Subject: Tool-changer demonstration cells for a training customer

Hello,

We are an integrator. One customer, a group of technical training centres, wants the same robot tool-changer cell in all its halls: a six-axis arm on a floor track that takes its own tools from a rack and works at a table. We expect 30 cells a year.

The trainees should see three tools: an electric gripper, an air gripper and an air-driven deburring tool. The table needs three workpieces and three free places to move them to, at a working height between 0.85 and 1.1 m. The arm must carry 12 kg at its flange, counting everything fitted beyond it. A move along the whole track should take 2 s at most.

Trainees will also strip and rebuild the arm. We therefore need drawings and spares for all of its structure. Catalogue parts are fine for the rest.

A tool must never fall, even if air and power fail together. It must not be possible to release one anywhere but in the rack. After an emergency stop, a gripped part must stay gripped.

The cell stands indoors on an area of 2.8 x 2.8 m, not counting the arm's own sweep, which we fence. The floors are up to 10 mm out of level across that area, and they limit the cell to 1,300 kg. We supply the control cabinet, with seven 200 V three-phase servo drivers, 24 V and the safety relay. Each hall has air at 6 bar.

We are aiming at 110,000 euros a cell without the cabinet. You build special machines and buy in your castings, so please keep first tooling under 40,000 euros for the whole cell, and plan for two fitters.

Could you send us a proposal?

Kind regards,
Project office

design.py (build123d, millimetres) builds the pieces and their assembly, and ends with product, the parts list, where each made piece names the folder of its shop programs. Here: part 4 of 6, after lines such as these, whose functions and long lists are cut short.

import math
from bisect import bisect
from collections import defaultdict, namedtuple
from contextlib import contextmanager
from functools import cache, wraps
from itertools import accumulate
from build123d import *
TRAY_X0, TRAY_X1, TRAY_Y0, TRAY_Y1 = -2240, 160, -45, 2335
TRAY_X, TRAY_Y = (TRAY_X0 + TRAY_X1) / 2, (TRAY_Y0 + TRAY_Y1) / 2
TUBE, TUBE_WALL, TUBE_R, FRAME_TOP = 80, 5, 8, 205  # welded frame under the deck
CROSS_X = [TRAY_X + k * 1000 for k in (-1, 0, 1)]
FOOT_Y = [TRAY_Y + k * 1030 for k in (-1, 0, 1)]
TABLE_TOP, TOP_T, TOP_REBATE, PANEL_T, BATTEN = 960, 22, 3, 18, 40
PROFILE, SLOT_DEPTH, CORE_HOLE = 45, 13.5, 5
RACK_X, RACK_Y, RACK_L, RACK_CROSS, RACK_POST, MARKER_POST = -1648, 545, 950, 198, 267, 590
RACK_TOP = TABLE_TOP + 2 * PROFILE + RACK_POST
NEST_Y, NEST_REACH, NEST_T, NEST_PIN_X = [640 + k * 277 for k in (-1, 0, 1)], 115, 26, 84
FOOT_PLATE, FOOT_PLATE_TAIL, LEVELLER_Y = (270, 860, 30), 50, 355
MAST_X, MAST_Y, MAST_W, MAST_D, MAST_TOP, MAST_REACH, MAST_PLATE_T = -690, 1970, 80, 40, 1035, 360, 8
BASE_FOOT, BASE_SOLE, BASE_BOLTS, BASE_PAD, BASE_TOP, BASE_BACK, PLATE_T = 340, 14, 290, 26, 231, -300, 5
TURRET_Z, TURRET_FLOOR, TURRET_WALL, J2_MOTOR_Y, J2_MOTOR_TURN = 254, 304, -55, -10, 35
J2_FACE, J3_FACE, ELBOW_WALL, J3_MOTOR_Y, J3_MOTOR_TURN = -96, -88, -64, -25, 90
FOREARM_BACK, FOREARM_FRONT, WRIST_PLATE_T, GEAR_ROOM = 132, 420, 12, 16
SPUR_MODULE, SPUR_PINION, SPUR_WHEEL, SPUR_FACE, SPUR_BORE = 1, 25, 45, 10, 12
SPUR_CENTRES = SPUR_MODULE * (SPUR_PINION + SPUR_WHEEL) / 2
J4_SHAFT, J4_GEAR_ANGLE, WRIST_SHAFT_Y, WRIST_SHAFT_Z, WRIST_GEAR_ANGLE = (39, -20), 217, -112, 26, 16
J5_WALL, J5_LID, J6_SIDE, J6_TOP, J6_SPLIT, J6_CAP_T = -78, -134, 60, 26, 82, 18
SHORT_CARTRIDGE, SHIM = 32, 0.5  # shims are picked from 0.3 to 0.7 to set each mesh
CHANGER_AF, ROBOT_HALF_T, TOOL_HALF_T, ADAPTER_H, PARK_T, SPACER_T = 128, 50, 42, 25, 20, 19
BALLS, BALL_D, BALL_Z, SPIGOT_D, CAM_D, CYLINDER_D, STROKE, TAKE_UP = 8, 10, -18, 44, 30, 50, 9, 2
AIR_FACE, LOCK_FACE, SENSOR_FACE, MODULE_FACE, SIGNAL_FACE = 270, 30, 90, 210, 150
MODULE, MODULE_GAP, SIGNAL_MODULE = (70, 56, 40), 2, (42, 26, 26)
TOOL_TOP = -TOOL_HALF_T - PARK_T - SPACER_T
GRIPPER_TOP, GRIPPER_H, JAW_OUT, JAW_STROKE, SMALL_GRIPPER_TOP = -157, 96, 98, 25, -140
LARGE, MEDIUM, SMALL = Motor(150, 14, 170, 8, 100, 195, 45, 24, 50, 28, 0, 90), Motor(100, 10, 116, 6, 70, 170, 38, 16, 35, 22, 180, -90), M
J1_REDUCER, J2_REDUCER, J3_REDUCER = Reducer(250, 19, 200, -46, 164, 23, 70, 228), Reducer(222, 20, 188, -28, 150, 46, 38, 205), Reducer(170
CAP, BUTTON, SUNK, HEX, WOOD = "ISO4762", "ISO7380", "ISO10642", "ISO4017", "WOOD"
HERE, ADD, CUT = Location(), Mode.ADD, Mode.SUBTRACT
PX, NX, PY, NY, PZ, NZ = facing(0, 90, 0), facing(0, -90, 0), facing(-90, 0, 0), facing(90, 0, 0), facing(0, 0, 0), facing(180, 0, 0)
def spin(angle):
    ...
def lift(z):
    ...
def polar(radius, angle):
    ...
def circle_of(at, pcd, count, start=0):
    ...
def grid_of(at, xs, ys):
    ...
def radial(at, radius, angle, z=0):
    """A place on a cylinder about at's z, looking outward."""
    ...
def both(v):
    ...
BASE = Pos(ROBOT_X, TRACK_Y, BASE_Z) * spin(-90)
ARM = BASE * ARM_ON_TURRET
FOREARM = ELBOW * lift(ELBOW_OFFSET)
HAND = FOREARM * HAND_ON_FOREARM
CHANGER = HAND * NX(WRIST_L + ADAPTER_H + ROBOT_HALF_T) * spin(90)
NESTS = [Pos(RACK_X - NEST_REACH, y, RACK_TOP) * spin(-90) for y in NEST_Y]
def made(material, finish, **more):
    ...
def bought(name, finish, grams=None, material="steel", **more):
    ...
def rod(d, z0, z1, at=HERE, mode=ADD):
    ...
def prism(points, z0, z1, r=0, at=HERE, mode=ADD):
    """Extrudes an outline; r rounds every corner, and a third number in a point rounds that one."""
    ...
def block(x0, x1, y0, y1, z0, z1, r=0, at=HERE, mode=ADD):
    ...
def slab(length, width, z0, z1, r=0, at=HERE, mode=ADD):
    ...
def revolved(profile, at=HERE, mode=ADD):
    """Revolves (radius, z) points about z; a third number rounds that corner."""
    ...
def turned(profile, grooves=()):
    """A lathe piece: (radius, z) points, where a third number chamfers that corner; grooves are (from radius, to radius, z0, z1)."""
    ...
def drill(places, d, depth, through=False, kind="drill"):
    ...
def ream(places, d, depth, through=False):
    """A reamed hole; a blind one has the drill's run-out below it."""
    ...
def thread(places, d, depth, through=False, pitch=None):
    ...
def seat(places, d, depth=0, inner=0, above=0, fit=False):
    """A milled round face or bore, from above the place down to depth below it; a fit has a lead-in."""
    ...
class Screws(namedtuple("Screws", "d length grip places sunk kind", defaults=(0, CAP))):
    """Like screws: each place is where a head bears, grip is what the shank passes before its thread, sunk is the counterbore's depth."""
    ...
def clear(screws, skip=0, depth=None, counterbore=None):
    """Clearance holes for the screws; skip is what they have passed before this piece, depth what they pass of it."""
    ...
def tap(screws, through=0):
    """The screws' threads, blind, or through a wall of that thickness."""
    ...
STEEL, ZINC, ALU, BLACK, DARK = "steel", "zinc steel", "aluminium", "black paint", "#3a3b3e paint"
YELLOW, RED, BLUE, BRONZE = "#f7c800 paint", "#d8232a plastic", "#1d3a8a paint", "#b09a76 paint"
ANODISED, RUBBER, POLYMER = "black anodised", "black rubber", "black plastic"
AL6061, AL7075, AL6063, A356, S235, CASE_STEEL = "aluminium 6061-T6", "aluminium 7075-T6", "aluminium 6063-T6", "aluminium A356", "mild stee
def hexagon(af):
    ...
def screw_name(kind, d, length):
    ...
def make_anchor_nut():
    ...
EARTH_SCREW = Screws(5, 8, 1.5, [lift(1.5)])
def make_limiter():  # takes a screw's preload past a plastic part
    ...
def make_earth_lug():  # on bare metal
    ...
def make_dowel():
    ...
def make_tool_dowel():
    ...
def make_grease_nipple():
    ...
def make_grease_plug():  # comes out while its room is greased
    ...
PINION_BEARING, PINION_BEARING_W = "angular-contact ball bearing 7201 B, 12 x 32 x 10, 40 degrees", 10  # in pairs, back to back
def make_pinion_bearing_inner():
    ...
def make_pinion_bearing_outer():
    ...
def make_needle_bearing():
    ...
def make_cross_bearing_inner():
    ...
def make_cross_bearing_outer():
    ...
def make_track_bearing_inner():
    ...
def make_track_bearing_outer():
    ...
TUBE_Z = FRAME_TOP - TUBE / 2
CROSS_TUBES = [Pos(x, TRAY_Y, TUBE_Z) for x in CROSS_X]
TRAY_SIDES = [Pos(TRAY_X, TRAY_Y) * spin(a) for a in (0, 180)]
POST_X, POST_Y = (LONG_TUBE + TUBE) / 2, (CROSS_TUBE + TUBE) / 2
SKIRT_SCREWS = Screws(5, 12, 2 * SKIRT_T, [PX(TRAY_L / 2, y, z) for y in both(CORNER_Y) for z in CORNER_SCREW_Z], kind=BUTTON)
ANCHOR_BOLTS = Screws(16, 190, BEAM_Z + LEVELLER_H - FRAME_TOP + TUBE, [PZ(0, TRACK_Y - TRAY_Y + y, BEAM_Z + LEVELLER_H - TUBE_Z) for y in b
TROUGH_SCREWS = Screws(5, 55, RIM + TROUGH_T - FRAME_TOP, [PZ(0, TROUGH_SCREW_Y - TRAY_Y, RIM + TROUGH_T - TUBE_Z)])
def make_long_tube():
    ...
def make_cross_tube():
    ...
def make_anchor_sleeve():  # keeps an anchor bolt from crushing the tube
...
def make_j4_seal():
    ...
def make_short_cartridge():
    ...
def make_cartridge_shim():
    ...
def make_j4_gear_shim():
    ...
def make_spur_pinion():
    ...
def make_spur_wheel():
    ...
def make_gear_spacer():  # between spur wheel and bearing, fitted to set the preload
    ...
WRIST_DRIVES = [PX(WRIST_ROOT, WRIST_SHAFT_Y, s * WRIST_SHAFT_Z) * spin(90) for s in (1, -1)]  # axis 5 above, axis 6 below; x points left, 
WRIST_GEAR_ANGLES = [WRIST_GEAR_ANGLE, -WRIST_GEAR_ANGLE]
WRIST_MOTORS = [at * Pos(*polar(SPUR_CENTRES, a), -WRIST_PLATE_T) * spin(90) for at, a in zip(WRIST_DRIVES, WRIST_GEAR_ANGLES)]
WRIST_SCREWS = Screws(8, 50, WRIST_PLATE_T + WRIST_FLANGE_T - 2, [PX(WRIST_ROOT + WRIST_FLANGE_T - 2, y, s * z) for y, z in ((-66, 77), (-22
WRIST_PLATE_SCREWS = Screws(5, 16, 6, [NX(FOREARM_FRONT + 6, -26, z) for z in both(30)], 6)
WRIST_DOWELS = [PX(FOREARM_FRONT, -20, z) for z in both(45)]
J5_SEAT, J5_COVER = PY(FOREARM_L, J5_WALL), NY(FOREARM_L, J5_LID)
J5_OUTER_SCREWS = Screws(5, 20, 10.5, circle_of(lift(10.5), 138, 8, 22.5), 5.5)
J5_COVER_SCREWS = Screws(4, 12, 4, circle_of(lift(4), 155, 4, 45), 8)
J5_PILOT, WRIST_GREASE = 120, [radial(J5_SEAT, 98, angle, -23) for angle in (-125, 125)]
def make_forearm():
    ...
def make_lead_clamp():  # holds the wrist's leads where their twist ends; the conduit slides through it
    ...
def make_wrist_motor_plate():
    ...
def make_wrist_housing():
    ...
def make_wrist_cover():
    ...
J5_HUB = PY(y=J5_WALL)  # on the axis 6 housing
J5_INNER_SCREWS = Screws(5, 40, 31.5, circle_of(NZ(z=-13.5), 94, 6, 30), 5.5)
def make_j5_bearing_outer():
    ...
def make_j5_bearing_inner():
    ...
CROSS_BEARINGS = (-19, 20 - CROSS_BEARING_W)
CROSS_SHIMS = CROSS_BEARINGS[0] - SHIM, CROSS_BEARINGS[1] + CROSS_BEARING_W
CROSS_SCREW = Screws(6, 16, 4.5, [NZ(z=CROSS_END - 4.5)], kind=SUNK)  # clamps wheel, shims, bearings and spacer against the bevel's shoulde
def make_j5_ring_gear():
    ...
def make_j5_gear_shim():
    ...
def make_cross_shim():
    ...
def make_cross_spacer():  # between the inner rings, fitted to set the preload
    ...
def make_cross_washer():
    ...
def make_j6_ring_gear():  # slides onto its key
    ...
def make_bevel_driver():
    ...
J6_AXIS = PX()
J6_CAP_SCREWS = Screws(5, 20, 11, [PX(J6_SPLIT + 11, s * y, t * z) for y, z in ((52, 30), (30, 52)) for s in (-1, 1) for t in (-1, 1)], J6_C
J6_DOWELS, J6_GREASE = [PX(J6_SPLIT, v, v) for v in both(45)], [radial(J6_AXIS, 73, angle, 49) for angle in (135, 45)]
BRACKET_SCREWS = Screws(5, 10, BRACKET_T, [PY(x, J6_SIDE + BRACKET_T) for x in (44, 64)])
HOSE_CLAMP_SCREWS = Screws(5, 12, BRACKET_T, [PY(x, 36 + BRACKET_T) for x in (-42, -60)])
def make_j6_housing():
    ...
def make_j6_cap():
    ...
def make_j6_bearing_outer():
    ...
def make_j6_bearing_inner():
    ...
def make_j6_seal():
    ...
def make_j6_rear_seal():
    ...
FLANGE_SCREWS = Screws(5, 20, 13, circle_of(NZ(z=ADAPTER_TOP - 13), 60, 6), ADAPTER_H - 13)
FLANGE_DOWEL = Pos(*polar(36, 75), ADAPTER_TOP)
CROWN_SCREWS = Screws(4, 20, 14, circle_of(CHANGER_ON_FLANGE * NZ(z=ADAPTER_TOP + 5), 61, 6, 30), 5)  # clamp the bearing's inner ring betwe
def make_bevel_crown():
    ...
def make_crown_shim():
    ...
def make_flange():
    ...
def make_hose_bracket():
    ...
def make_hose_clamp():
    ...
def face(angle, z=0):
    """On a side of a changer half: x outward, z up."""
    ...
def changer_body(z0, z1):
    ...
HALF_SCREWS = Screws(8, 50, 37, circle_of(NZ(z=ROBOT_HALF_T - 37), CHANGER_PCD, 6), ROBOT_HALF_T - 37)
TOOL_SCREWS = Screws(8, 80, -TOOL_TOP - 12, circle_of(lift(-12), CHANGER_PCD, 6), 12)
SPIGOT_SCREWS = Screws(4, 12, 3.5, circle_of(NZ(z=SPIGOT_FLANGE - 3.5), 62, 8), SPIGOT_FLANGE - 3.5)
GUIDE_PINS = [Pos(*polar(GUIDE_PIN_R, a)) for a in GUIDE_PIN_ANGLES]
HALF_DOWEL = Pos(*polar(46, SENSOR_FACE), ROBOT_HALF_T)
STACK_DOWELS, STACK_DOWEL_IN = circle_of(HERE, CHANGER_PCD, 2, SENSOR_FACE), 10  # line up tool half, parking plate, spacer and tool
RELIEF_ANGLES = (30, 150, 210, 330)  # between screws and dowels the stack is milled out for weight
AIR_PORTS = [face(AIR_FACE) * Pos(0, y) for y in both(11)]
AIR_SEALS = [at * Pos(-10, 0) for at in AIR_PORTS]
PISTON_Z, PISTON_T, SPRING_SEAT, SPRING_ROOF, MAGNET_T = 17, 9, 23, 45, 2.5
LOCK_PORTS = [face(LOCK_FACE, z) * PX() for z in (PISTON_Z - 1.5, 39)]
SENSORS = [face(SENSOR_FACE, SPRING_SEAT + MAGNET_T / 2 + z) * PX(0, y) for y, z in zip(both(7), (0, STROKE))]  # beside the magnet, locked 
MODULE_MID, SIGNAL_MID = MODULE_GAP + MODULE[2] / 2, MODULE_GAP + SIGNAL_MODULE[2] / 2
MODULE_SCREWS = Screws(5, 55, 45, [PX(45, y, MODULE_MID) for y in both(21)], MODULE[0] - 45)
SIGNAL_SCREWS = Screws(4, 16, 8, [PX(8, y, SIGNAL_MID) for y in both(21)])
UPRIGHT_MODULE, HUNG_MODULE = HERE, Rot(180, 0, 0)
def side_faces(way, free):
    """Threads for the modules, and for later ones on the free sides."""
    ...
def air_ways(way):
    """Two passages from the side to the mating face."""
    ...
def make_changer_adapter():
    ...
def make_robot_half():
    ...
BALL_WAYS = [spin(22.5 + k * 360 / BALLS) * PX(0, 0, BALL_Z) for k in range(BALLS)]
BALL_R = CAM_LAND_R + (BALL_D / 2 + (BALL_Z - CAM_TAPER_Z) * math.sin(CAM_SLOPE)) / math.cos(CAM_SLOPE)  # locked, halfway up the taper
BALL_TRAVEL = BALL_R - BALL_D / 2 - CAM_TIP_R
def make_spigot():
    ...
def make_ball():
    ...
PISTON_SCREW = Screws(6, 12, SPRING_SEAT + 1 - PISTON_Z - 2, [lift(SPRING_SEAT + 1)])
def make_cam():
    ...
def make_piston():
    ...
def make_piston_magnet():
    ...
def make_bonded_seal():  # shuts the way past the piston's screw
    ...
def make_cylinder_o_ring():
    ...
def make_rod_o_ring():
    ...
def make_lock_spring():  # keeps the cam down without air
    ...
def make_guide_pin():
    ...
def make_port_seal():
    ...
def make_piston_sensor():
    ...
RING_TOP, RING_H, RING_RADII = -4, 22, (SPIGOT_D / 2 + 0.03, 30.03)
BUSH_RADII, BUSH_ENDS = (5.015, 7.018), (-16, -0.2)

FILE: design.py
@made(AL7075, ANODISED)
def make_tool_half():
    with BuildPart() as part:
        changer_body(-TOOL_HALF_T, 0)
        back, relief = NZ(z=-TOOL_HALF_T), TOOL_HALF_T + RING_TOP - RING_H - 1
        seat(back, 78, relief)
        seat([back * Pos(*polar(41, angle)) for angle in (150, 330)], 28, relief)
        seat(back * lift(-relief), 60, RING_H + 1, fit=True)
        drill([Pos(*polar(45, angle)) for angle in (30, 90, 210, 270)], 10, 20, kind="counterbore")
        ream([at * back for at in STACK_DOWELS], 6, STACK_DOWEL_IN + 1)
        seat(HERE, 48, -RING_TOP, fit=True)
        clear(TOOL_SCREWS, depth=TOOL_HALF_T - TOOL_SCREWS.sunk)
        ream(GUIDE_PINS, 14, TOOL_HALF_T, True)
        side_faces(HUNG_MODULE, [30, 90, 330])
        air_ways(HUNG_MODULE)
    return part.part


RING_SEAT = BALL_R + BALL_Z + BALL_D / math.sqrt(2)  # radius plus height, all along its 45 degree seat


@made(CASE_STEEL, STEEL)
def make_locking_ring():
    r, outer = RING_RADII
    with BuildPart() as part:
        turned([(r, RING_TOP, 1.5), (outer, RING_TOP, 0.8), (outer, RING_TOP - RING_H, 0.3), (26, RING_TOP - RING_H), (26, RING_SEAT - 26), (r, RING_SEAT - r)])
    return part.part


@made(CASE_STEEL, STEEL)
def make_pin_bush():
    (inner, outer), (low, high) = BUSH_RADII, BUSH_ENDS
    with BuildPart() as part:
        turned([(inner, low), (outer, low, 0.5), (outer, high), (inner, high, 1)])
    return part.part


def stack_holes(top, thickness):
    """What parking plate and spacer share: screws, dowels, and the reliefs between them."""
    clear(TOOL_SCREWS, -top - TOOL_SCREWS.sunk, thickness)
    ream([at * lift(top) for at in STACK_DOWELS], 6, thickness, True)
    seat([Pos(*polar(40, angle), top) for angle in RELIEF_ANGLES], 28, thickness + 0.5)


def tool_face():
    """A bought tool's threads and dowel holes for the stack."""
    tap(TOOL_SCREWS)
    ream([at * lift(TOOL_TOP) for at in STACK_DOWELS], 6, 60 - STACK_DOWEL_IN - PARK_T - SPACER_T)


@made(AL6061, ANODISED)
def make_parking_plate():
    with BuildPart() as part:
        prism([(s * x, s * y, r) for s in (1, -1) for x, y, r in ((-30, -52, 40), (30, -52, 40), (56, -20, 10), (103, -20, 16), (103, 20, 16), (56, 20, 10))], -TOOL_HALF_T - PARK_T, -TOOL_HALF_T)
        seat(lift(-TOOL_HALF_T), 77, PARK_T + 0.5)
        stack_holes(-TOOL_HALF_T, PARK_T)
        drill(grid_of(lift(-TOOL_HALF_T), both(NEST_PIN_X), [0]), 10.3, PARK_T, True)
    return part.part


@made(AL6061, ANODISED)
def make_tool_spacer():
    with BuildPart() as part:
        turned([(38.5, TOOL_TOP), (58, TOOL_TOP, 0.5), (58, TOOL_TOP + SPACER_T, 0.5), (38.5, TOOL_TOP + SPACER_T)])
        stack_holes(TOOL_TOP + SPACER_T, SPACER_T)
    return part.part


def push_in(elbow):
    with BuildPart() as part:
        rod(10, -7, 0)
        prism(hexagon(13), 0, 6)
        rod(13, 6, 24)
        if elbow:
            rod(13, 0, 20, NX(z=17))
            rod(5, 0, 20, NX(z=17), CUT)
        rod(5, -7, 19.5 if elbow else 24, mode=CUT)
    return part.part


@bought("push-in fitting M10x1 for 8 mm tube", "nickel", 14, "brass", threads=PORT_THREAD)
def make_straight_fitting():
    return push_in(False)


@bought("push-in elbow M10x1 for 8 mm tube", POLYMER, 14, "brass", threads=PORT_THREAD)
def make_elbow_fitting():
    return push_in(True)


# Electric modules, from the changer's side face
CONTACTS, PLUG_SEAT = Pos(44, 0, MODULE_GAP), PX(MODULE[0], 0, MODULE_MID)
PLUG_SCREWS = Screws(3, 8, 3, grid_of(PLUG_SEAT * lift(3), both(13.5), both(13.5)))
BOARD_SIZE, BOARD_T, BOARD_CORNER, BOARD_AT = (44, 24), 1.6, 2.5, Pos(32, 0, 24)
BOARD_HOLES = grid_of(HERE, [-17.5], both(7.5))
BOARD_PLUGS, BOARD_LAMPS, LEAD_HOLE = ((-8, 3), (-1, 8), (-1, -3)), ((13, 2), (13, -7)), Pos(31, 0)
BOARD_SCREWS = Screws(3, 6, BOARD_T, [BOARD_AT * lift(BOARD_T) * at for at in BOARD_HOLES])
MODULE_TOP = MODULE_GAP + MODULE[2]
MODULE_LID_SCREWS = Screws(3, 8, 2, grid_of(lift(MODULE_TOP + 2), (6, 58), both(22)), kind=BUTTON)


def module_case():
    length, width, _ = MODULE
    block(0, length, *both(width / 2), MODULE_GAP, MODULE_TOP, 3)
    seat(CONTACTS * NZ(), 24, 9, fit=True)
    seat(PLUG_SEAT, 22, 16)
    clear(MODULE_SCREWS)
    tap(PLUG_SCREWS)


@made(AL6061, ANODISED)
def make_tool_module():
    with BuildPart() as part:
        module_case()
        slab(32, 29, -58, 0, 8.5, NX(0, 0, MODULE_MID), CUT)
    return part.part


@made(AL6061, ANODISED)
def make_robot_module():
    with BuildPart() as part:
        module_case()
        block(8, 60, -14, 14, BOARD_AT.position.Z, MODULE_TOP, 3.5, mode=CUT)
        block(20, 60, -14, 14, MODULE_GAP + 7, MODULE_TOP, 3.5, mode=CUT)
        tap(BOARD_SCREWS)
        tap(MODULE_LID_SCREWS)
    return part.part


@made("aluminium 5052-H32", ANODISED)
def make_module_lid():
    with BuildPart() as part:
        block(1, MODULE[0] - 5, *both(MODULE[1] / 2 - 1), MODULE_TOP, MODULE_TOP + 2, 3)
        clear(MODULE_LID_SCREWS)
        drill([LEAD_HOLE * lift(MODULE_TOP + 2)], 8, 2, True)
        drill([Pos(BOARD_AT.position.X + x, y, MODULE_TOP + 2) for x, y in BOARD_LAMPS], 4, 2, True)
    return part.part


@bought("rubber grommet for an 8 mm hole, NBR", RUBBER, 1, "rubber NBR")
def make_grommet():
    with BuildPart() as part:
        revolved([(3.2, -3.5), (3.9, -3.5), (4.7, -2), (4.04, -2), (4.04, 0), (5.5, 0), (5.5, 1.5, 1), (3.2, 1.5)])
    return part.part


@made("FR4", "green")
def make_sensor_board():  # gathers the two piston sensors and shows locked and unlocked
    with BuildPart() as part:
        slab(*BOARD_SIZE, 0, BOARD_T, BOARD_CORNER)
        rod(3.2, 0, BOARD_T, BOARD_HOLES, CUT)
    return part.part


@bought("contact insert, 19 gold contacts 5 A 50 V, sprung on the robot side", POLYMER, 15, "PBT-GF30")
def make_contact_insert():
    with BuildPart() as part:
        rod(23.94, 0, 6)
        rod(38, -1.5, 0)
        rod(2.4, -MODULE_GAP, 0, [HERE, *circle_of(HERE, 10, 6), *circle_of(HERE, 20, 12)])
    return part.part


@bought("round bayonet connector, 19 poles 7.5 A, with cable plug", "#7d7050 paint", 70, "aluminium")
def make_round_plug():
    with BuildPart() as part:
        slab(34, 34, 0, 3, 3)
        revolved([(0, -10), (10.8, -10), (10.8, 0), (13, 0), (13, 10), (15.5, 10), (15.5, 26), (12, 28), (12, 42), (15, 42), (15, 47), (9, 50), (9, 60), (0, 60)])
        slab(34, 9, 51, 58, 2)
        clear(PLUG_SCREWS.seen_from(PLUG_SEAT))
    return part.part


CAPPED = "round bayonet socket, 19 poles 7.5 A, with dust cap"


@bought(CAPPED, "#f2d000 plastic", 30, "aluminium")
def make_capped_socket():
    with BuildPart() as part:
        slab(34, 34, 0, 3, 3)
        revolved([(0, -10), (10.8, -10), (10.8, 0), (13, 0), (13, 8), (15.5, 8), (15.5, 28, 2), (0, 28)])
        clear(PLUG_SCREWS.seen_from(PLUG_SEAT))
    return part.part


SIGNAL_CONTACTS, SIGNAL_PLUG = Pos(24, 0, MODULE_GAP), PX(SIGNAL_MODULE[0], 0, SIGNAL_MID)


@made(AL6061, ANODISED)
def make_signal_module():
    length, width, height = SIGNAL_MODULE
    half = [(0, 26, 0), (8, 26, 1), (8, width / 2, 3.5), (length, width / 2, 2)]
    with BuildPart() as part:
        prism([(x, -y, r) for x, y, r in half] + half[::-1], MODULE_GAP, MODULE_GAP + height)
        ream([SIGNAL_CONTACTS * NZ()], 12, 19)
        thread([SIGNAL_PLUG], 12, 12, pitch=1)
        clear(SIGNAL_SCREWS)
    return part.part


@bought("contact insert, 5 gold contacts 2 A 30 V", POLYMER, 4, "PBT-GF30")
def make_signal_insert():
    with BuildPart() as part:
        rod(11.94, 0, 6)
        rod(18, -1.5, 0)
        rod(2, -MODULE_GAP, 0, [HERE, *circle_of(HERE, 8, 4)])
    return part.part


@bought("M12 panel connector, 5 poles 4 A, with cable plug", "nickel", 40, "brass", threads=[dict(male=True, d=12, pitch=1, **{"from": [0, 0, 0], "to": [0, 0, -8]})])
def make_signal_plug():
    with BuildPart() as part:
        revolved([(0, -8), (6, -8), (6, 0), (8, 0), (8, 5), (6, 5), (6, 9), (9, 9), (9, 20), (8, 20), (8, 42), (5, 50), (0, 50)])
    return part.part


# ---------------------------------------------------------------- tools
GRIPPER_SCREWS = Screws(6, 100, GRIPPER_H - 6, grid_of(NZ(z=GRIPPER_TOP - GRIPPER_H + 6), both(26), both(36)), 6)


COLLISION_SOCKET = radial(HERE, 64, 135, -118)


@bought("collision sensor, pneumatic, 116 mm, with normally closed switch 24 V and M8 plug", BRONZE, 1100, "aluminium")
def make_collision_sensor():
    with BuildPart() as part:
        revolved([(0, TOOL_TOP), (58, TOOL_TOP), (58, -125, 1.5), (10, -125), (10, -139), (18, -145), (61, -145), (61, GRIPPER_TOP), (0, GRIPPER_TOP)])
        rod(16, 50, 72, spin(255) * PX(z=-112))  # air inlet
        slab(12, 12, -125, -108, at=circle_of(HERE, 112, 3, 100), mode=CUT)
        rod(12, -12, 0, COLLISION_SOCKET)
        tool_face()
        tap(GRIPPER_SCREWS, 12)
    return part.part


GRIPPER = "servo gripper 24 V 60 W, 2 x 25 mm, 600 N, with lead screw and brake"
JAW_Z = GRIPPER_TOP - 56
FINGER_T, PAD_SEAT, FINGER_POCKET_DEPTH = 12, 77, 8
FINGER_POCKETS = [((s * 8, JAW_Z - s * 6), (s * 30, JAW_Z - s * 32)) for s in (-1, 1)]  # for weight
FINGER_SCREWS = Screws(6, 16, 5, [PY(x, JAW_OUT + 5, JAW_Z + z) for x, z in ((-20, -20), (20, 20))], FINGER_T - 5)
FINGER_SMALL_SCREWS = Screws(4, 16, 7, [PY(0, JAW_OUT + 7, JAW_Z + z) for z in both(20)], FINGER_T - 7)
FINGER_TIP, FINGER_W, FINGER_TIP_W, FINGER_STEP = -338, 66, 40, JAW_Z - 44


@bought(GRIPPER, "#1c1c1e paint", 2600, "aluminium")
def make_gripper_body():
    low = GRIPPER_TOP - GRIPPER_H
    with BuildPart() as part:
        slab(72, 104, low, GRIPPER_TOP, 3)
        prism([(-30, -172), (-150, -172), (-150, -158), (-112, -158), (-112, -128), (-196, -128), (-196, -238), (-30, -238)], -26, 26, 4, NY())  # motor and controller
        rod(13, -128, -112, [Pos(x, 0) for x in (-172, -136)])
        rod(12, low - 22, low, grid_of(HERE, [0], both(16)))  # part sensors
        rod(10, 36, 37.5, [PX(0, y, z) for y in (-28, 0, 28) for z in (GRIPPER_TOP - 18, GRIPPER_TOP - 68)])
        slab(34.2, 30.1, -60, 60, at=PY(z=JAW_Z), mode=CUT)
        clear(GRIPPER_SCREWS)
    return part.part


@bought(GRIPPER, "#2a2a2c paint", 380)
def make_gripper_jaw():
    with BuildPart() as part:
        block(-33, 33, 52 + JAW_STROKE, JAW_OUT, JAW_Z - 38, JAW_Z + 36, 2)
        block(0.6, 17.05, JAW_STROKE - 50, 80, JAW_Z - 15, JAW_Z + 15)
        tap(FINGER_SCREWS)
        tap(FINGER_SMALL_SCREWS)
    return part.part


PAD_SCREWS = Screws(4, 12, 3, [NY(x, PAD_SEAT - 3, FINGER_TIP + 13) for x in both(9)], 5)


@made(AL6061, ALU)
def make_finger():
    y0, y1 = JAW_OUT, JAW_OUT + FINGER_T
    with BuildPart() as part:
        prism([(y0, JAW_Z + 36), (y1, JAW_Z + 36), (y1, FINGER_TIP + 22), (92, FINGER_TIP), (PAD_SEAT, FINGER_TIP), (PAD_SEAT, FINGER_TIP + 26), (y0, FINGER_TIP + 26, 9)], *both(FINGER_W / 2), at=Plane.YZ.location)
        for s in (-1, 1):
            block(s * FINGER_TIP_W / 2, s * FINGER_W / 2, 60, 130, FINGER_TIP, FINGER_STEP, mode=CUT)
        for (x0, z0), (x1, z1) in FINGER_POCKETS:
            block(x0, x1, z0, z1, -FINGER_POCKET_DEPTH, 0, 4.5, NY(y=y0), CUT)
        clear(FINGER_SCREWS)
        clear(FINGER_SMALL_SCREWS)
        drill([PY(x, y1, JAW_Z) for x in (-24, -12, 12, 24)], 4, FINGER_T, True)
        tap(PAD_SCREWS)
    return part.part


@made("acetal (POM)", "#3a3a3c plastic")
def make_finger_pad():
    with BuildPart() as part:
        slab(FINGER_TIP_W, 26, 0, 8, 2, NY(0, PAD_SEAT, FINGER_TIP + 13))
        clear(PAD_SCREWS)
    return part.part


SMALL_GRIPPER_SCREWS = Screws(6, 70, 60, grid_of(NZ(z=SMALL_GRIPPER_TOP - 60), both(30), both(20)), 12)
LUG_X = 69
CLAW_SCREWS = Screws(5, 20, 10, [PX(LUG_X + 10, y, -224) for y in both(6)], 10)


@bought("compliance unit, locked by air, 108 mm", "#9c9484 paint", 900, "aluminium")
def make_compliance_unit():
    with BuildPart() as part:
        revolved([(0, TOOL_TOP), (54, TOOL_TOP), (54, -102), (46, -102), (46, -108), (54, -108), (54, -122), (48, -122), (48, -126), (54, -126), (54, SMALL_GRIPPER_TOP), (0, SMALL_GRIPPER_TOP)])
        tool_face()
        tap(SMALL_GRIPPER_SCREWS)
    return part.part


@bought("pneumatic parallel gripper, 200 mm, opened by air and closed by springs, with two jaw switches 24 V", BRONZE, 2200, "aluminium")
def make_small_gripper():  # keeps its grip without air
    half = [(66, SMALL_GRIPPER_TOP), (66, -158), (80, -172), (100, -172), (100, -212)]
    with BuildPart() as part:
        prism(half + [(-x, z) for x, z in half[::-1]], -30, 30, at=NY())
        for side in TRACK_SIDES:
            block(LUG_X - 18, LUG_X, -13, 13, -236, -212, at=side)  # base jaws
            block(66, 92, -12, 12, -172, -150, 2, side)  # sensor holders
            rod(12, 0, 2, [side * NY(x, -29, -172) for x in both(52)], CUT)
            tap(CLAW_SCREWS.on(side))
        clear(SMALL_GRIPPER_SCREWS)
    return part.part


@made(AL6061, ALU)
def make_claw():
    with BuildPart() as part:
        prism([(LUG_X, -213), (LUG_X + 20, -213), (LUG_X + 20, -272), (64, -298), (42, -298), (42, -268), (54, -268), (54, -278, 3.5), (62, -278, 3.5), (LUG_X, -268, 4)], -13, 13, at=NY())
        clear(CLAW_SCREWS)
    return part.part


SPINDLE = "compliant deburring spindle, pneumatic, 6 bar 340 W, with M6 arbor and speed sensor 24 V"
NOSE_SCREWS, ARBOR = Screws(6, 30, 18, circle_of(NZ(z=-220), 86, 4, 22.5)), NZ(z=-277)


@bought(SPINDLE, BRONZE, 1500, "aluminium")
def make_spindle_body():
    with BuildPart() as part:
        rod(110, -110, TOOL_TOP)
        rod(104, -202, -110)
        rod(16, -202, -120, circle_of(HERE, 106, 8), CUT)
        rod(20, 50, 110, NX(z=-172))  # throttle valve
        rod(12, 110, 128, NX(z=-172))
        tool_face()
        tap(NOSE_SCREWS)
    return part.part


@bought(SPINDLE, "#1c1c1e paint", 700, "aluminium")
def make_spindle_nose():
    with BuildPart() as part:
        revolved([(0, -277), (24, -277), (24, -270), (21, -270), (21, -240), (37, -238), (37, -220), (56, -220), (56, -202), (0, -202)])
        clear(NOSE_SCREWS)
        thread([ARBOR], 6, 18)
    return part.part


@bought("abrasive band 36 x 36 on a drum with M6 stud", "#b5814a paint", 45, "aluminium", threads=[dict(male=True, d=6, pitch=1, **{"from": [0, 0, 0], "to": [0, 0, -14]})])
def make_abrasive_tip():
    with BuildPart() as part:
        revolved([(0, -14), (3, -14), (3, 0), (8, 0), (8, 2), (18, 2), (18, 38, 2), (0, 38)])
    return part.part


# ---------------------------------------------------------------- putting it together, in the order of assembly
PLACES, SCREW_SIZES, BODIES, JOINS, STEPS = defaultdict(list), {}, defaultdict(list, frame=[]), [], [[]]


def point(at):
    return [round(v, 3) for v in at.position]


def way_of(at):
    return [round(v, 6) for v in Plane(at).z_dir]


def copy_of(name, at, body):
    PLACES[name].append(at)
    BODIES[body].append(copy := f"{name}-{len(PLACES[name])}")
    return copy


def step(copies, way, travel, **more):
    STEPS[-1].append({"put": copies, "from": way_of(way), "travel": travel, **more} if STEPS[-1] else {"put": copies})
    return copies[0]


def put(make, at, body="frame", way=None, travel=150, **joins):
    """One copy, which comes from where the z of way, or its own z, points. joins: press=copy, weld=[copies] and so on."""
    copy = step([copy_of(make.name, at, body)], way or at, travel)
    JOINS.extend([copy, other, kind] for kind, others in joins.items() for other in ([others] if isinstance(others, str) else others))
    return copy


def unit(parts, way, travel=150):
    """The parts of one bought unit, (piece, place, body) each, in one step."""
    copies = [copy_of(make.name, at, body) for make, at, body in parts]
    step(copies, way, travel)
    return copies


def screw(screws, body="frame", *frames, beyond=2):  # class 12.9 in the arm and changer, 8.8 elsewhere; all that move or shake get thread locker
    name = screw_name(screws.kind, screws.d, screws.length)
    SCREW_SIZES[name] = screws.kind, screws.d, screws.length
    sets = defaultdict(list)
    for at in screws.on(*frames or [HERE]).places:
        sets[tuple(round(v, 3) for v in way_of(at))].append(at)
    for places in sets.values():
        step([copy_of(name, at, body) for at in places], places[0], screws.length + screws.sunk + beyond)


@contextmanager
def aside(name, way, travel=300, **more):
    """A group that is built on the bench and then put in."""
    STEPS.append([])
    yield
    steps = STEPS.pop()
    STEPS[-1].append({"group": name, "steps": steps})
    STEPS[-1].append({"put": ["@" + name], **({} if "path" in more else {"from": way_of(way), "travel": travel}), **more})


def join(a, b, kind="press"):  # bought dowels (m6), keys (P9 slots), seals and bearings grip by their tolerances, and some are drawn at nominal size
    JOINS.append([a, b, kind])


def screw_plastic(screws, body, frame):
    for at in screws.on(frame).places:
        put(make_limiter, at, body, travel=screws.sunk + 10)
    screw(screws, body, frame)


def earth(at, body):
    put(make_earth_lug, at, body, travel=10)
    screw(EARTH_SCREW, body, at)


def grease_ports(places, body, frame):
    for make, at in zip((make_grease_nipple, make_grease_plug), places):
        put(make, frame * at, body, travel=12)


def build_tray():
    with aside("welded frame", HERE):
        tubes = [put(make_long_tube, Pos(TRAY_X, TRAY_Y - POST_Y, TUBE_Z))]
        crosses = [put(make_cross_tube, at, weld=tubes[0]) for at in CROSS_TUBES]
        tubes.append(put(make_long_tube, Pos(TRAY_X, TRAY_Y + POST_Y, TUBE_Z), weld=crosses))
        for side, ends in zip(TRAY_SIDES, (tubes, tubes[::-1])):
            for y, tube_end in zip(both(POST_Y), ends):
                put(make_corner_post, side * Pos(POST_X, y), travel=250, weld=tube_end)
        for at, cross in zip(CROSS_TUBES, crosses):
            for mouth in ANCHOR_BOLTS.on(at).mouths():
                put(make_anchor_sleeve, mouth, weld=cross)
            for y in FOOT_Y:
                put(make_foot_boss, Pos(at.position.X, y, FRAME_TOP - TUBE), way=NZ(), weld=cross)
        for at in grid_of(HERE, CROSS_X, FOOT_Y):
            put(make_levelling_foot, at, way=NZ(), travel=50)
    for side in TRAY_SIDES:
        put(make_front_skirt, side, way=side * NY())
    for side in TRAY_SIDES:
        put(make_side_skirt, side, way=side * PX())
    screw(SKIRT_SCREWS, "frame", *TRAY_SIDES)


def servo(parts, at, body, rotor, turn=0):
    return unit([(make, at * spin(turn) if k == 1 else at, rotor if k == 1 else body) for k, make in enumerate(parts)], at * NZ(), 250)

def build_track():
    with aside("track", HERE, 600):
        put(make_beam, BEAM)
        for at in FOOT_PLATES:
            put(make_foot_plate, BEAM * at, way=NZ())
            for y in both(LEVELLER_Y):
                put(make_leveller, BEAM * at * Pos(0, y))
        screw(FOOT_PLATE_SCREWS.on(*FOOT_PLATES), "frame", BEAM)
        earth(BEAM * FOOT_EARTH, "frame")
        put(make_gear_rack, BEAM * GEAR_RACK)
        screw(GEAR_RACK_SCREWS.on(GEAR_RACK), "frame", BEAM)
        for rail in RAILS:
            put(make_rail, BEAM * rail)
        screw(RAIL_SCREWS.on(*RAILS), "frame", BEAM)
        for at in sorted((cheek * at for cheek in CHEEKS for at in GUIDES), key=lambda at: at.position.X):
            put(make_guide_block, at, "carriage", PX(), TRAY_X1 + 60 - at.position.X)
        for at in TREADS:
            put(make_tread_plate, BEAM * at)
        screw(TREAD_SCREWS.on(*TREADS), "frame", BEAM)
        marker = BEAM * FOOT_PLATES[-1] * Pos(*MARKER)
        post = put(make_marker_post, marker * lift(MARKER_POST / 2))
        screw(MARKER_SCREW, "frame", BEAM * FOOT_PLATES[-1])
        put(make_end_cap, marker * lift(MARKER_POST), press=post)
        for side in TRACK_SIDES:
            put(make_end_plate, BEAM * side, way=side * PX())
            screw(END_SCREWS, "frame", BEAM * side)
            for at in BUFFERS:
                put(make_buffer, BEAM * side * at, travel=30)
    screw(ANCHOR_BOLTS, "frame", *CROSS_TUBES)
    for at in ANCHOR_BOLTS.on(*CROSS_TUBES).mouths():
        put(make_anchor_nut, at * NZ(), travel=30)
    with aside("carriage", HERE):
        put(make_carriage, HERE, "carriage")
        for at in CHEEKS:
            put(make_cheek, at, "carriage", NZ())
        screw(CHEEK_SCREWS, "carriage", *CHEEKS)
        put(make_lubricator, LUBRICATOR, "carriage")
    screw(GUIDE_SCREWS.on(*GUIDES), "carriage", *CHEEKS)
    put(make_gearbox_adapter, GEARBOX, "carriage")
    screw(ADAPTER_SCREWS, "carriage", GEARBOX)
    with aside("pinion housing", PY(), 150):
        housing, bearing = put(make_pinion_housing, PINION, "carriage"), PINION * lift(PINION_HUB)
        join(housing, unit([(make_track_bearing_outer, bearing, "carriage"), (make_track_bearing_inner, bearing, "track pinion")], NZ(), 30)[0])
    motor = GEARBOX * TRACK_MOTOR
    gearbox = unit([(make_gearbox_case, GEARBOX, "carriage"), (make_gearbox_flange, motor, "carriage"), (make_gearbox_output, GEARBOX, "track pinion"), (make_gearbox_input, motor, "track rotor")], GEARBOX, 400)
    screw(GEARBOX_SCREWS, "carriage", GEARBOX)
    screw(HOUSING_SCREWS, "carriage", PINION)
    put(make_track_pinion, PINION, "track pinion", NZ(), 40)
    put(make_pinion_washer, PINION, "track pinion", NZ(), 10)
    screw(PINION_SCREW, "track pinion", PINION)
    put(make_pinion_guard, PINION, "carriage", PY())
    screw_plastic(GUARD_SCREWS, "carriage", PINION)
    earth(CARRIAGE_EARTH, "carriage")
    join(servo(LARGE_MOTOR, motor, "carriage", "track rotor")[1], gearbox[3])  # no press: the keyed shaft slides into the gearbox's own clamping hub
    screw(MOTOR_SCREWS[LARGE], "carriage", motor)
    with aside("chain bracket", HERE):
        foot = put(make_mast_foot, MAST, "carriage")
        mast = put(make_mast, MAST, "carriage", weld=foot)
        arm = put(make_mast_arm, MAST * lift(MAST_H - MAST_D / 2), "carriage", weld=mast)
        put(make_mast_gusset, MAST * Pos(MAST_W / 2 - 2 * SHELF_T, MAST_D / 2, MAST_H - MAST_D) * Plane.YZ.location, "carriage", weld=[mast, arm])
        put(make_chain_shelf, HERE, "carriage", NZ(), weld=arm)
    screw(MAST_SCREWS, "carriage", MAST)
    for at in TROUGH_SCREWS.on(*CROSS_TUBES).mouths():
        put(make_trough_spacer, at)
    with aside("trough and chain", HERE, path=[[0, 0, 15], [0, 400, 0]]):
        put(make_trough, HERE)
        put(make_chain_start, CHAIN_START, way=HERE)
        put(make_junction_box, CHAIN_START, way=HERE)
        put(make_dump_valve, CHAIN_START, way=HERE)
        for screws in (CHAIN_START_SCREWS, JUNCTION_SCREWS, DUMP_VALVE_SCREWS):
            screw(screws, "frame", CHAIN_START)
            for at in screws.on(CHAIN_START).mouths():
                put(make_chain_nut, at * NZ(), travel=20)
        for at, body in zip(CHAIN_PINS, CHAIN_LINKS + ["carriage"]):  # the chain comes joined, each fork sprung over the pins before it
            STEPS[-1].append({"put": [copy_of((make_chain_link if body in CHAIN_LINKS else make_chain_end).name, at, body)], "in_place": "opened"})
    screw(TROUGH_SCREWS, "frame", *CROSS_TUBES)
    screw(CHAIN_END_SCREWS, "carriage", CHAIN_PINS[-1])


def reducer(parts, size, case_at, case_body, carrier_at, carrier_body, *more):
    case, carrier, _, bearing, seal = parts
    output = unit([(case, case_at, case_body), (carrier, carrier_at, carrier_body), (seal, case_at, case_body), *[(bearing, case_at * lift(z), case_body) for z in main_bearing_seats(size)], *more], case_at)[1]
    screw(CASE_SCREWS[size], case_body, case_at)
    return output


def carrier_pin(make_pin, size, carrier_at, body, casting):
    """Pressed into the casting on the bench, so that no force goes through the reducer's bearings."""
    at = carrier_at * CARRIER_DOWELS[size][0] * lift(PIN_SUNK)
    put(make_pin, at, body, at * NZ(), 20, press=casting)


def main_motor(axis, parts, motor, at, body, make_gear, gear_at, gear_end):
    """A motor comes out with its gear on the shaft."""
    with aside(f"{axis} motor", at * NZ()):
        servo(parts, at, body, f"{axis} rotor")
        put(make_gear, gear_at, f"{axis} rotor", at)
        screw(shaft_screw(motor, gear_end), f"{axis} rotor", at)
    screw(MOTOR_SCREWS[motor], body, at)


def build_cartridge(axis, drive, angle, pinion, body):
    """A hypoid pinion in its two bearings; the spur wheel goes on once the cartridge is screwed in."""
    turning, at = f"{axis} pinion shaft", drive * spin(angle)

    def bearing(z):
        outer, inner = unit([(make_pinion_bearing_outer, at * lift(z), body), (make_pinion_bearing_inner, at * lift(z), turning)], at * NZ(), z + 15)
        join(case, outer)
        join(shaft, inner)

    put(make_cartridge_shim, at * lift(GEAR_ROOM + 3), body, at * NZ(), 40)
    with aside(f"{axis} cartridge", drive * NZ(), 220):
        case = put(make_short_cartridge, at * lift(GEAR_ROOM), body)
        with aside(f"{axis} pinion", at, 60):  # each bearing is pressed on with the pinion's head on the anvil
            shaft = put(pinion, at, turning)
            bearing(GEAR_ROOM + SHORT_CARTRIDGE - PINION_BEARING_W)
        bearing(GEAR_ROOM)
        put(make_gear_spacer, at * lift(3 + SPUR_FACE), turning, at * NZ(), 30)
        put(make_pinion_key, at, turning, at * PX(), 20, press=shaft)
    screw(CARTRIDGE_SCREWS, body, at * lift(GEAR_ROOM))
    put(make_spur_wheel, at * lift(3), turning, at * NZ(), 30)
    put(make_wheel_washer, at, turning, at * NZ(), 10)
    screw(WHEEL_SCREW, turning, at)


def dowels(places, body, housing, frame=FOREARM):
    """A round dowel, and a diamond pin whose relief points at it."""
    first, second = (frame * at for at in places)
    toward = (second.inverse() * first).position
    put(make_dowel, first * lift(-5), body, travel=15, press=housing)
    put(make_diamond_dowel, second * spin(math.degrees(math.atan2(toward.Y, toward.X))) * NZ(z=-PIN_SUNK), body, second, 15, press=housing)


def wrist_motor(axis, drive, angle, motor, body):
    at = drive * Pos(*polar(SPUR_CENTRES, angle)) * spin(angle)
    key = math.degrees(math.atan2(*tuple(Plane(motor.inverse() * at).x_dir)[1::-1]))
    with aside(f"{axis} motor", motor * NZ(), 60):
        rotor = servo(SMALL_MOTOR, motor, body, f"{axis} rotor", key)[1]
        put(make_spur_pinion, at * lift(3), f"{axis} rotor", travel=30, glue=rotor)
    screw(MOTOR_SCREWS[SMALL], body, motor)


def build_base():  # each gear room has a nipple and an outlet plug; its flanges and pilots get liquid gasket
    for x in both(BASE_BOLTS / 2):
        put(make_riser, BASE * Pos(0, x), "carriage")
    with aside("base", HERE):
        base = put(make_base, BASE, "carriage")
        STEPS[-1].append({"put": [copy_of(make_harness_clamp.name, BASE * HARNESS_CLAMP, "carriage")], "path": [[0, 0, 28], [160 * v for v in way_of(BASE * NX())]]})  # through the panel's opening
        screw(HARNESS_SCREW, "carriage", BASE)
        put(make_cable_pipe, BASE * PIPE_SEAT, "carriage", travel=140, press=base)
        put(make_j1_pinion_seal, BASE * J1_MOTOR * lift(J1_SEAL_SEAT - 8), "carriage", BASE * J1_MOTOR * NZ(), 220, press=base)
        grease_ports(J1_GREASE, "carriage", BASE)
    screw(BASE_SCREWS, "carriage", BASE)
    carrier = reducer(J1_PARTS, J1_REDUCER, BASE * J1_SEAT, "carriage", BASE * J1_SEAT, "turret", (make_j1_input_gear, BASE * J1_SEAT, "j1 centre gear"))
    put(make_j1_pipe_seal, BASE * lift(PIPE_TOP - 6.5), "turret", travel=30, press=carrier)
    main_motor("j1", LARGE_MOTOR, LARGE, BASE * J1_MOTOR, "carriage", make_j1_bevel_pinion, BASE * J1_MOTOR, J1_PINION_END)
    put(make_drum_cover, BASE * DRUM, "carriage")
    screw(DRUM_SCREWS, "carriage", BASE * DRUM)
    panel = BASE * PANEL * lift(PLATE_T)
    put(make_connector_plate, panel, "carriage", travel=30)
    screw(PANEL_SCREWS, "carriage", BASE * PANEL)
    for at in CONNECTORS:
        put(make_base_connector, panel * at, "carriage", travel=40)
        screw(CONNECTOR_SCREWS, "carriage", panel * at)
    put(make_battery_box, panel * BATTERY_BOX, "carriage", travel=80)
    screw(BATTERY_SCREWS, "carriage", panel * BATTERY_BOX)
    put(make_air_inlet, panel * AIR_INLET, "carriage", travel=30)
    earth(panel * BASE_EARTH, "carriage")


def build_wrist():
    housing = put(make_wrist_housing, FOREARM, "forearm")
    hub, barrel = HAND * J5_HUB, HAND * J6_AXIS
    unit([(make_j5_bearing_outer, FOREARM * J5_SEAT, "forearm"), (make_j5_bearing_inner, hub, "hand")], hub)
    screw(J5_OUTER_SCREWS, "forearm", FOREARM * J5_SEAT)
    with aside("j5 ring gear", hub * NZ(), 100):
        gear = put(make_j5_ring_gear, hub, "hand")
        put(make_j5_gear_shim, hub * lift(-2 - SHIM), "hand", travel=40)
        rings = []
        for z, way in zip(CROSS_BEARINGS, (NZ(), PZ())):
            rings.append(unit([(make_cross_bearing_outer, hub * lift(z), "hand"), (make_cross_bearing_inner, hub * lift(z), "j6 cross shaft")], hub * way, 30))
            if z < 0:
                put(make_cross_spacer, hub, "j6 cross shaft", travel=40)
    put(make_cross_shim, hub * lift(CROSS_SHIMS[1]), "j6 cross shaft", travel=20)
    driver = put(make_bevel_driver, hub, "j6 cross shaft", press=rings[1][1])
    put(make_cross_shim, hub * lift(CROSS_SHIMS[0]), "j6 cross shaft", hub * NZ(), 60)
    key = copy_of(make_cross_key.name, hub, "j6 cross shaft")
    STEPS[-1].append({"put": [key], "path": [[6 * v for v in way_of(hub * PX())], [-60 * v for v in way_of(hub)]]})
    join(key, driver)
    for outer, _ in rings:
        join(outer, gear)
    hand = put(make_j6_housing, HAND, "hand", hub)
    screw(J5_INNER_SCREWS, "hand", hub)
    for axis, drive, angle, pinion in zip(("j5", "j6"), WRIST_DRIVES, WRIST_GEAR_ANGLES, (make_j5_pinion, make_j6_pinion)):
        put(make_needle_bearing, FOREARM * drive * lift(NEEDLE_AT), "forearm", FOREARM * drive * NZ(), 160, press=housing)
        build_cartridge(axis, FOREARM * drive, angle, pinion, "forearm")
    put(make_j6_ring_gear, hub, "j6 cross shaft", hub * NZ())
    put(make_cross_washer, hub, "j6 cross shaft", hub * NZ(), 20)
    screw(CROSS_SCREW, "j6 cross shaft", hub)
    grease_ports(WRIST_GREASE, "forearm", FOREARM)
    grease_ports(J6_GREASE, "hand", HAND)
    put(make_wrist_cover, FOREARM * J5_COVER, "forearm")
    screw(J5_COVER_SCREWS, "forearm", FOREARM * J5_COVER)
    dowels([at * NZ(z=WRIST_PLATE_T) for at in WRIST_DOWELS], "forearm", housing)
    put(make_wrist_motor_plate, FOREARM, "forearm", FOREARM * NX())
    screw(WRIST_PLATE_SCREWS, "forearm", FOREARM)
    for axis, drive, angle, motor in zip(("j5", "j6"), WRIST_DRIVES, WRIST_GEAR_ANGLES, WRIST_MOTORS):
        wrist_motor(axis, FOREARM * drive, angle, FOREARM * motor, "forearm")
    put(make_j6_rear_seal, barrel * lift(29), "hand", travel=80, press=hand)
    dowels(J6_DOWELS, "hand", hand, HAND)
    with aside("flange", barrel, 120):
        cap = put(make_j6_cap, HAND, "hand")
        put(make_j6_seal, barrel * lift(J6_SPLIT + 13.5), "hand", press=cap)
        unit([(make_j6_bearing_outer, barrel * lift(J6_SPLIT), "hand"), (make_j6_bearing_inner, barrel * lift(J6_SPLIT), "flange")], barrel * NZ())
        put(make_flange, barrel, "flange")
        put(make_crown_shim, barrel * lift(J6_SPLIT - SHIM), "flange", barrel * NZ(), 20)
        put(make_bevel_crown, barrel, "flange", barrel * NZ())
        screw(CROWN_SCREWS, "flange", barrel)
    screw(J6_CAP_SCREWS, "hand", HAND)
    put(make_hose_bracket, HAND, "hand", hub)
    screw(BRACKET_SCREWS, "hand", HAND)
    put(make_hose_clamp, HAND, "hand")
    screw(HOSE_CLAMP_SCREWS, "hand", HAND)


def build_arm():
    with aside("turret casting", HERE, 150):
        turret = put(make_turret, BASE, "turret")
        carrier_pin(make_j1_dowel, J1_REDUCER, BASE * J1_SEAT, "turret", turret)
        carrier_pin(make_j2_dowel, J2_REDUCER, BASE * J2_SEAT, "turret", turret)
    screw(CARRIER_SCREWS[J1_REDUCER], "turret", BASE * J1_SEAT)
    put(make_harness_seal, BASE, "turret", travel=50, press=turret)
    grease_ports(J2_GREASE, "turret", BASE)
    put(make_sign, BASE * SIGN, "turret", travel=20)
    screw(SIGN_SCREWS, "turret", BASE * SIGN)
    put(make_eye_bolt, BASE * EYE_BOLT * spin(-45), "turret", travel=30)
    with aside("lower arm", BASE * NY()):
        arm = put(make_lower_arm, ARM, "lower arm")
        for make, (at, size) in zip((make_j2_core_cover, make_j3_core_cover), ARM_HUBS):
            put(make, ARM * at * lift(-ledge_depth(size)), "lower arm", travel=40, glue=arm)
        reducer(J2_PARTS, J2_REDUCER, ARM * ARM_J2, "lower arm", BASE * J2_SEAT, "turret")
        reducer(J3_PARTS, J3_REDUCER, ARM * ARM_J3, "lower arm", FOREARM * J3_SEAT, "elbow")
        for at in HARNESS_CLIPS:
            put(make_harness_clip, ARM * at, "lower arm")
            screw(CLIP_SCREW, "lower arm", ARM * at)
        holder = ARM * ARM_CLAMP
        put(make_conduit_holder, holder, "lower arm")
        screw(CLAMP_SCREWS, "lower arm", holder)
    screw(CARRIER_SCREWS[J2_REDUCER], "turret", BASE * J2_SEAT)
    main_motor("j2", LARGE_MOTOR, LARGE, BASE * J2_MOTOR, "turret", make_j2_input_gear, BASE * J2_SEAT * spin(-J2_MOTOR_TURN), J2_MOTOR_Y - J2_FACE - J2_REDUCER.back)
    with aside("elbow casting", FOREARM * PY(), 150):
        elbow = put(make_elbow, FOREARM, "elbow")
        carrier_pin(make_j3_dowel, J3_REDUCER, FOREARM * J3_SEAT, "elbow", elbow)
    screw(CARRIER_SCREWS[J3_REDUCER], "elbow", FOREARM * J3_SEAT)
    put(make_cable_bush, FOREARM * J3_LEAD_WAY, "elbow", travel=20, press=elbow)
    main_motor("j3", MEDIUM_MOTOR, MEDIUM, FOREARM * J3_MOTOR, "elbow", make_j3_input_gear, FOREARM * J3_SEAT * spin(-J3_MOTOR_TURN), J3_MOTOR_Y - J3_FACE - J3_REDUCER.back)
    j4 = FOREARM * J4_SEAT
    with aside("j4 bearing", j4):
        inner = unit([(make_j4_bearing_outer, j4, "elbow"), (make_j4_bearing_inner, j4, "forearm")], j4)[1]
        put(make_j4_gear_shim, j4 * lift(-2 - SHIM), "forearm", j4 * NZ(), 20)
        gear = put(make_j4_ring_gear, j4, "forearm", j4 * NZ(), press=inner)
    screw(J4_OUTER_SCREWS, "elbow", j4)
    with aside("forearm casting", j4):
        forearm = put(make_forearm, FOREARM, "forearm")
        put(make_lead_clamp, FOREARM * PX(FOREARM_BACK), "forearm", j4 * NZ(), 40, press=forearm)
    screw(J4_INNER_SCREWS, "forearm", j4, beyond=200)
    put(make_j4_seal_sleeve, FOREARM * PX(), "forearm", j4 * NZ(), 200, press=gear)
    put(make_j4_seal, FOREARM * PX(J4_ROOM_BACK), "elbow", j4 * NZ(), 150, press=elbow)
    for places in (J3_GREASE[::-1], J4_GREASE):
        grease_ports(places, "elbow", FOREARM)
    build_cartridge("j4", FOREARM * J4_DRIVE, J4_GEAR_ANGLE, make_j4_pinion, "elbow")
    dowels(J4_DOWELS, "elbow", elbow)
    put(make_j4_motor_plate, FOREARM, "elbow", FOREARM * PY())
    screw(J4_PLATE_SCREWS, "elbow", FOREARM)
    wrist_motor("j4", FOREARM * J4_DRIVE, J4_GEAR_ANGLE, FOREARM * J4_MOTOR, "elbow")
    plate = FOREARM * ELBOW_FACE
    with aside("valve", plate, path=[[20 * v for v in way_of(plate)], [250 * v for v in way_of(FOREARM * PY())]]):
        put(make_valve_plate, plate, "elbow")
        put(make_cable_gland, FOREARM * HARNESS_INLET * lift(PLATE_T), "elbow", travel=20)
        put(make_valve_block, plate, "elbow", plate * NZ())
        screw(VALVE_SCREWS, "elbow", plate)
        put(make_gauge, plate * GAUGE, "elbow", travel=20)
    screw(ELBOW_FACE_SCREWS, "elbow", plate)
    put(make_elbow_cover, FOREARM, "elbow", FOREARM * PY())
    screw_plastic(COVER_SCREWS, "elbow", FOREARM)
    put(make_elbow_lid, FOREARM * ELBOW_LID, "elbow")
    screw(LID_SCREWS, "elbow", FOREARM * ELBOW_LID)
    dowels(WRIST_DOWELS, "forearm", forearm)
    with aside("wrist", j4):
        build_wrist()
    screw(WRIST_SCREWS, "forearm", FOREARM)

def fit_modules(at, way, make_case, make_plug, body):
    side = at * face(MODULE_FACE) * way
    case = put(make_case, side, body, side * PX())
    screw(MODULE_SCREWS, body, side)
    put(make_contact_insert, side * CONTACTS, body, side * NZ(), 20, glue=case)
    put(make_plug, side * PLUG_SEAT, body, travel=30)
    screw(PLUG_SCREWS, body, side)
    small = at * face(SIGNAL_FACE) * way
    case = put(make_signal_module, small, body, small * PX())
    screw(SIGNAL_SCREWS, body, small)
    put(make_signal_insert, small * SIGNAL_CONTACTS, body, small * NZ(), 20, glue=case)
    put(make_signal_plug, small * SIGNAL_PLUG, body, travel=20)
    return side


def build_changer():
    at, down = CHANGER, CHANGER * NZ()
    put(make_dowel, at * FLANGE_DOWEL * lift(-5), "flange", down, 20, press="Flange-1")
    put(make_changer_adapter, at, "flange", down)
    screw(FLANGE_SCREWS, "flange", at)
    with aside("robot half", down):
        half = put(make_robot_half, at, "flange")
        put(make_dowel, at * HALF_DOWEL * lift(-5), "flange", travel=20, press=half)
        put(make_lock_spring, at * lift(SPRING_SEAT), "flange", down, 60)
        with aside("lock", down, 80):
            put(make_spigot, at, "flange")
            put(make_rod_o_ring, at * lift(10.75), "flange", travel=20)
            put(make_cylinder_o_ring, at * lift(10.75), "flange", travel=20)
            for k, way in enumerate(BALL_WAYS):
                STEPS[-1].append({"put": [copy_of(make_ball.name, at * way * lift(BALL_R), f"ball {k + 1}")], "path": [[-BALL_R * v for v in way_of(at * way)], [50 * v for v in way_of(at)]]})
            put(make_cam, at, "piston", travel=60)
            piston = put(make_piston, at, "piston", travel=20)
            put(make_piston_magnet, at * lift(SPRING_SEAT), "piston", travel=10, glue=piston)
            put(make_bonded_seal, at * lift(SPRING_SEAT), "piston", travel=10)
            screw(PISTON_SCREW, "piston", at)
            put(make_cylinder_o_ring, at * lift(PISTON_Z + PISTON_T / 2), "piston", travel=20)
        screw(SPIGOT_SCREWS, "flange", at)
        for place in GUIDE_PINS:
            put(make_guide_pin, at * place, "flange", down, 30, press=half)
        for place in AIR_SEALS:
            put(make_port_seal, at * place, "flange", down, 10, press=half)
        for place in SENSORS:
            put(make_piston_sensor, at * place, "flange", travel=45)
        for place in [port * PX(z=20) for port in AIR_PORTS] + [port * spin(a) for port, a in zip(LOCK_PORTS, (90, 270))]:
            put(make_elbow_fitting, at * place, "flange", travel=15)
        side = fit_modules(at, UPRIGHT_MODULE, make_robot_module, make_round_plug, "flange")
        put(make_sensor_board, side * BOARD_AT, "flange", travel=30)
        screw(BOARD_SCREWS, "flange", side)
        lid = put(make_module_lid, side, "flange", travel=20)
        put(make_grommet, side * LEAD_HOLE * lift(MODULE_TOP + 2), "flange", travel=10, snap=lid)
        screw(MODULE_LID_SCREWS, "flange", side)
    screw(HALF_SCREWS, "flange", at, beyond=80)


def tool_half(at, body, make_plug, tool):
    """Stacks spacer, parking plate and tool half on a tool's two dowels."""
    for place in STACK_DOWELS:
        put(make_tool_dowel, at * place * lift(STACK_DOWEL_IN - TOOL_HALF_T - 60), body, travel=20, press=tool)
    put(make_tool_spacer, at, body)
    plate = put(make_parking_plate, at, body)
    with aside(f"tool half {len(PLACES[make_parking_plate.name])}", at, 60):
        half = put(make_tool_half, at, body)
        put(make_locking_ring, at, body, at * NZ(), 50, press=half)
        for place in GUIDE_PINS:
            put(make_pin_bush, at * place, body, travel=25, press=half)
        for port in AIR_PORTS:
            put(make_straight_fitting, at * port * HUNG_MODULE * PX(z=20), body, travel=15)
        fit_modules(at, HUNG_MODULE, make_tool_module, make_plug, body)
    screw(TOOL_SCREWS, body, at)
    return plate


def couple_gripper():
    at = CHANGER
    unlocked = {f"Ball-{k + 1}": [(0.05 - BALL_TRAVEL) * v for v in way_of(at * way)] for k, way in enumerate(BALL_WAYS)}
    unlocked |= {copy: [STROKE * v for v in way_of(at)] for copy in BODIES["piston"]}
    with aside("servo gripper", at * NZ(), 60, aside=unlocked):
        sensor = put(make_collision_sensor, at, "tool")
        unit([(make_gripper_body, at, "tool"), *[(make_gripper_jaw, at * side, jaw) for side, jaw in zip(TRACK_SIDES, JAWS)]], at * NZ())
        screw(GRIPPER_SCREWS, "tool", at)
        for side, jaw in zip(TRACK_SIDES, JAWS):
            with aside(f"{jaw} finger", at * side * PY(), 40):
                put(make_finger, at * side, jaw)
                put(make_finger_pad, at * side, jaw, at * side * NY(), 20)
                screw(PAD_SCREWS, jaw, at * side)
            screw(FINGER_SCREWS, jaw, at * side)
            screw(FINGER_SMALL_SCREWS, jaw, at * side)
        tool_half(at, "tool", make_round_plug, sensor)


def slot_nuts(screws, along_profile, travel):
    """A nut in the profile's slot under each screw, slid in from the profile's end."""
    for mouth in sorted(screws.mouths(), key=lambda at: at.position.dot(Plane(along_profile).z_dir)):
        put(make_slot_nut, Plane(mouth.position, Plane(along_profile).z_dir.cross(Plane(mouth).z_dir), Plane(mouth).z_dir).location, way=along_profile, travel=travel)


def build_rack():
    level, top = RACK * lift(PROFILE / 2), RACK * lift(RACK_TOP - TABLE_TOP - PROFILE / 2)
    ends = [RACK * spin(a) * Pos(0, RACK_END_Y) for a in (0, 180)]
    feet = [[end * spin(a) * Pos(PROFILE / 2, 0, PROFILE) for a in (0, 180)] for end in ends]
    heads = [end * spin(-90) * NZ(PROFILE / 2, 0, PROFILE + RACK_POST) for end in ends]
    flat, upright = (GUSSET_SCREWS._replace(places=[at]) for at in GUSSET_SCREWS.places)
    rails = [put(make_rack_rail, level * PY(-RACK_RAIL_X))]
    for k, (end, pair, head) in enumerate(zip(ends, feet, heads)):
        with aside(f"rack end {k + 1}", PX()):
            put(make_rack_cross, end * lift(PROFILE / 2) * PX())
            put(make_rack_post, end * lift(PROFILE + RACK_POST / 2))
            screw(CORE_SCREW, "frame", end * NZ(z=PROFILE / 2))
            for at in pair:
                slot_nuts(flat.on(at), at * PX(), 60)
                slot_nuts(upright.on(at), PZ(), 260)
                put(make_gusset, at, way=at * Rot(0, 45, 0))
                screw(GUSSET_SCREWS, "frame", at)
            slot_nuts(upright.on(head), PZ(), 80)
    rails.append(put(make_rack_rail, level * PY(RACK_RAIL_X), way=PX()))
    screw(CORE_SCREW, "frame", *[level * side(x, y) for side, x in ((NX, -RACK_RAIL_X), (PX, RACK_RAIL_X)) for y in both(RACK_END_Y)])
    slot_nuts(RACK_SCREWS.on(RACK), PY(), RACK_L)
    with aside("top rail", HERE):
        rails.append(put(make_rack_rail, top * PY() * spin(90)))
        slot_nuts(flat.on(*heads), PY(), RACK_L)
        slot_nuts(NEST_SCREWS.on(*NESTS), PY(), RACK_L)
    screw(CORE_SCREW, "frame", *grid_of(top, [0], both(RACK_END_Y)))
    for at in heads:
        put(make_gusset, at, way=at * Rot(0, 45, 0), travel=100)
        screw(GUSSET_SCREWS, "frame", at)
    for rail, centre in zip(rails, (level * Pos(-RACK_RAIL_X, 0), level * Pos(RACK_RAIL_X, 0), top)):
        for a in (0, 180):
            put(make_end_cap, centre * spin(a) * PY(y=RACK_L / 2), travel=20, press=rail)
    for at in NESTS:
        nest = put(make_nest, at)
        screw(NEST_SCREWS, "frame", at)
        for place in NEST_PINS:
            put(make_nest_pin, at * place, travel=30, glue=nest)
        put(make_nest_switch, at * NEST_SWITCH, way=NZ(), travel=30)
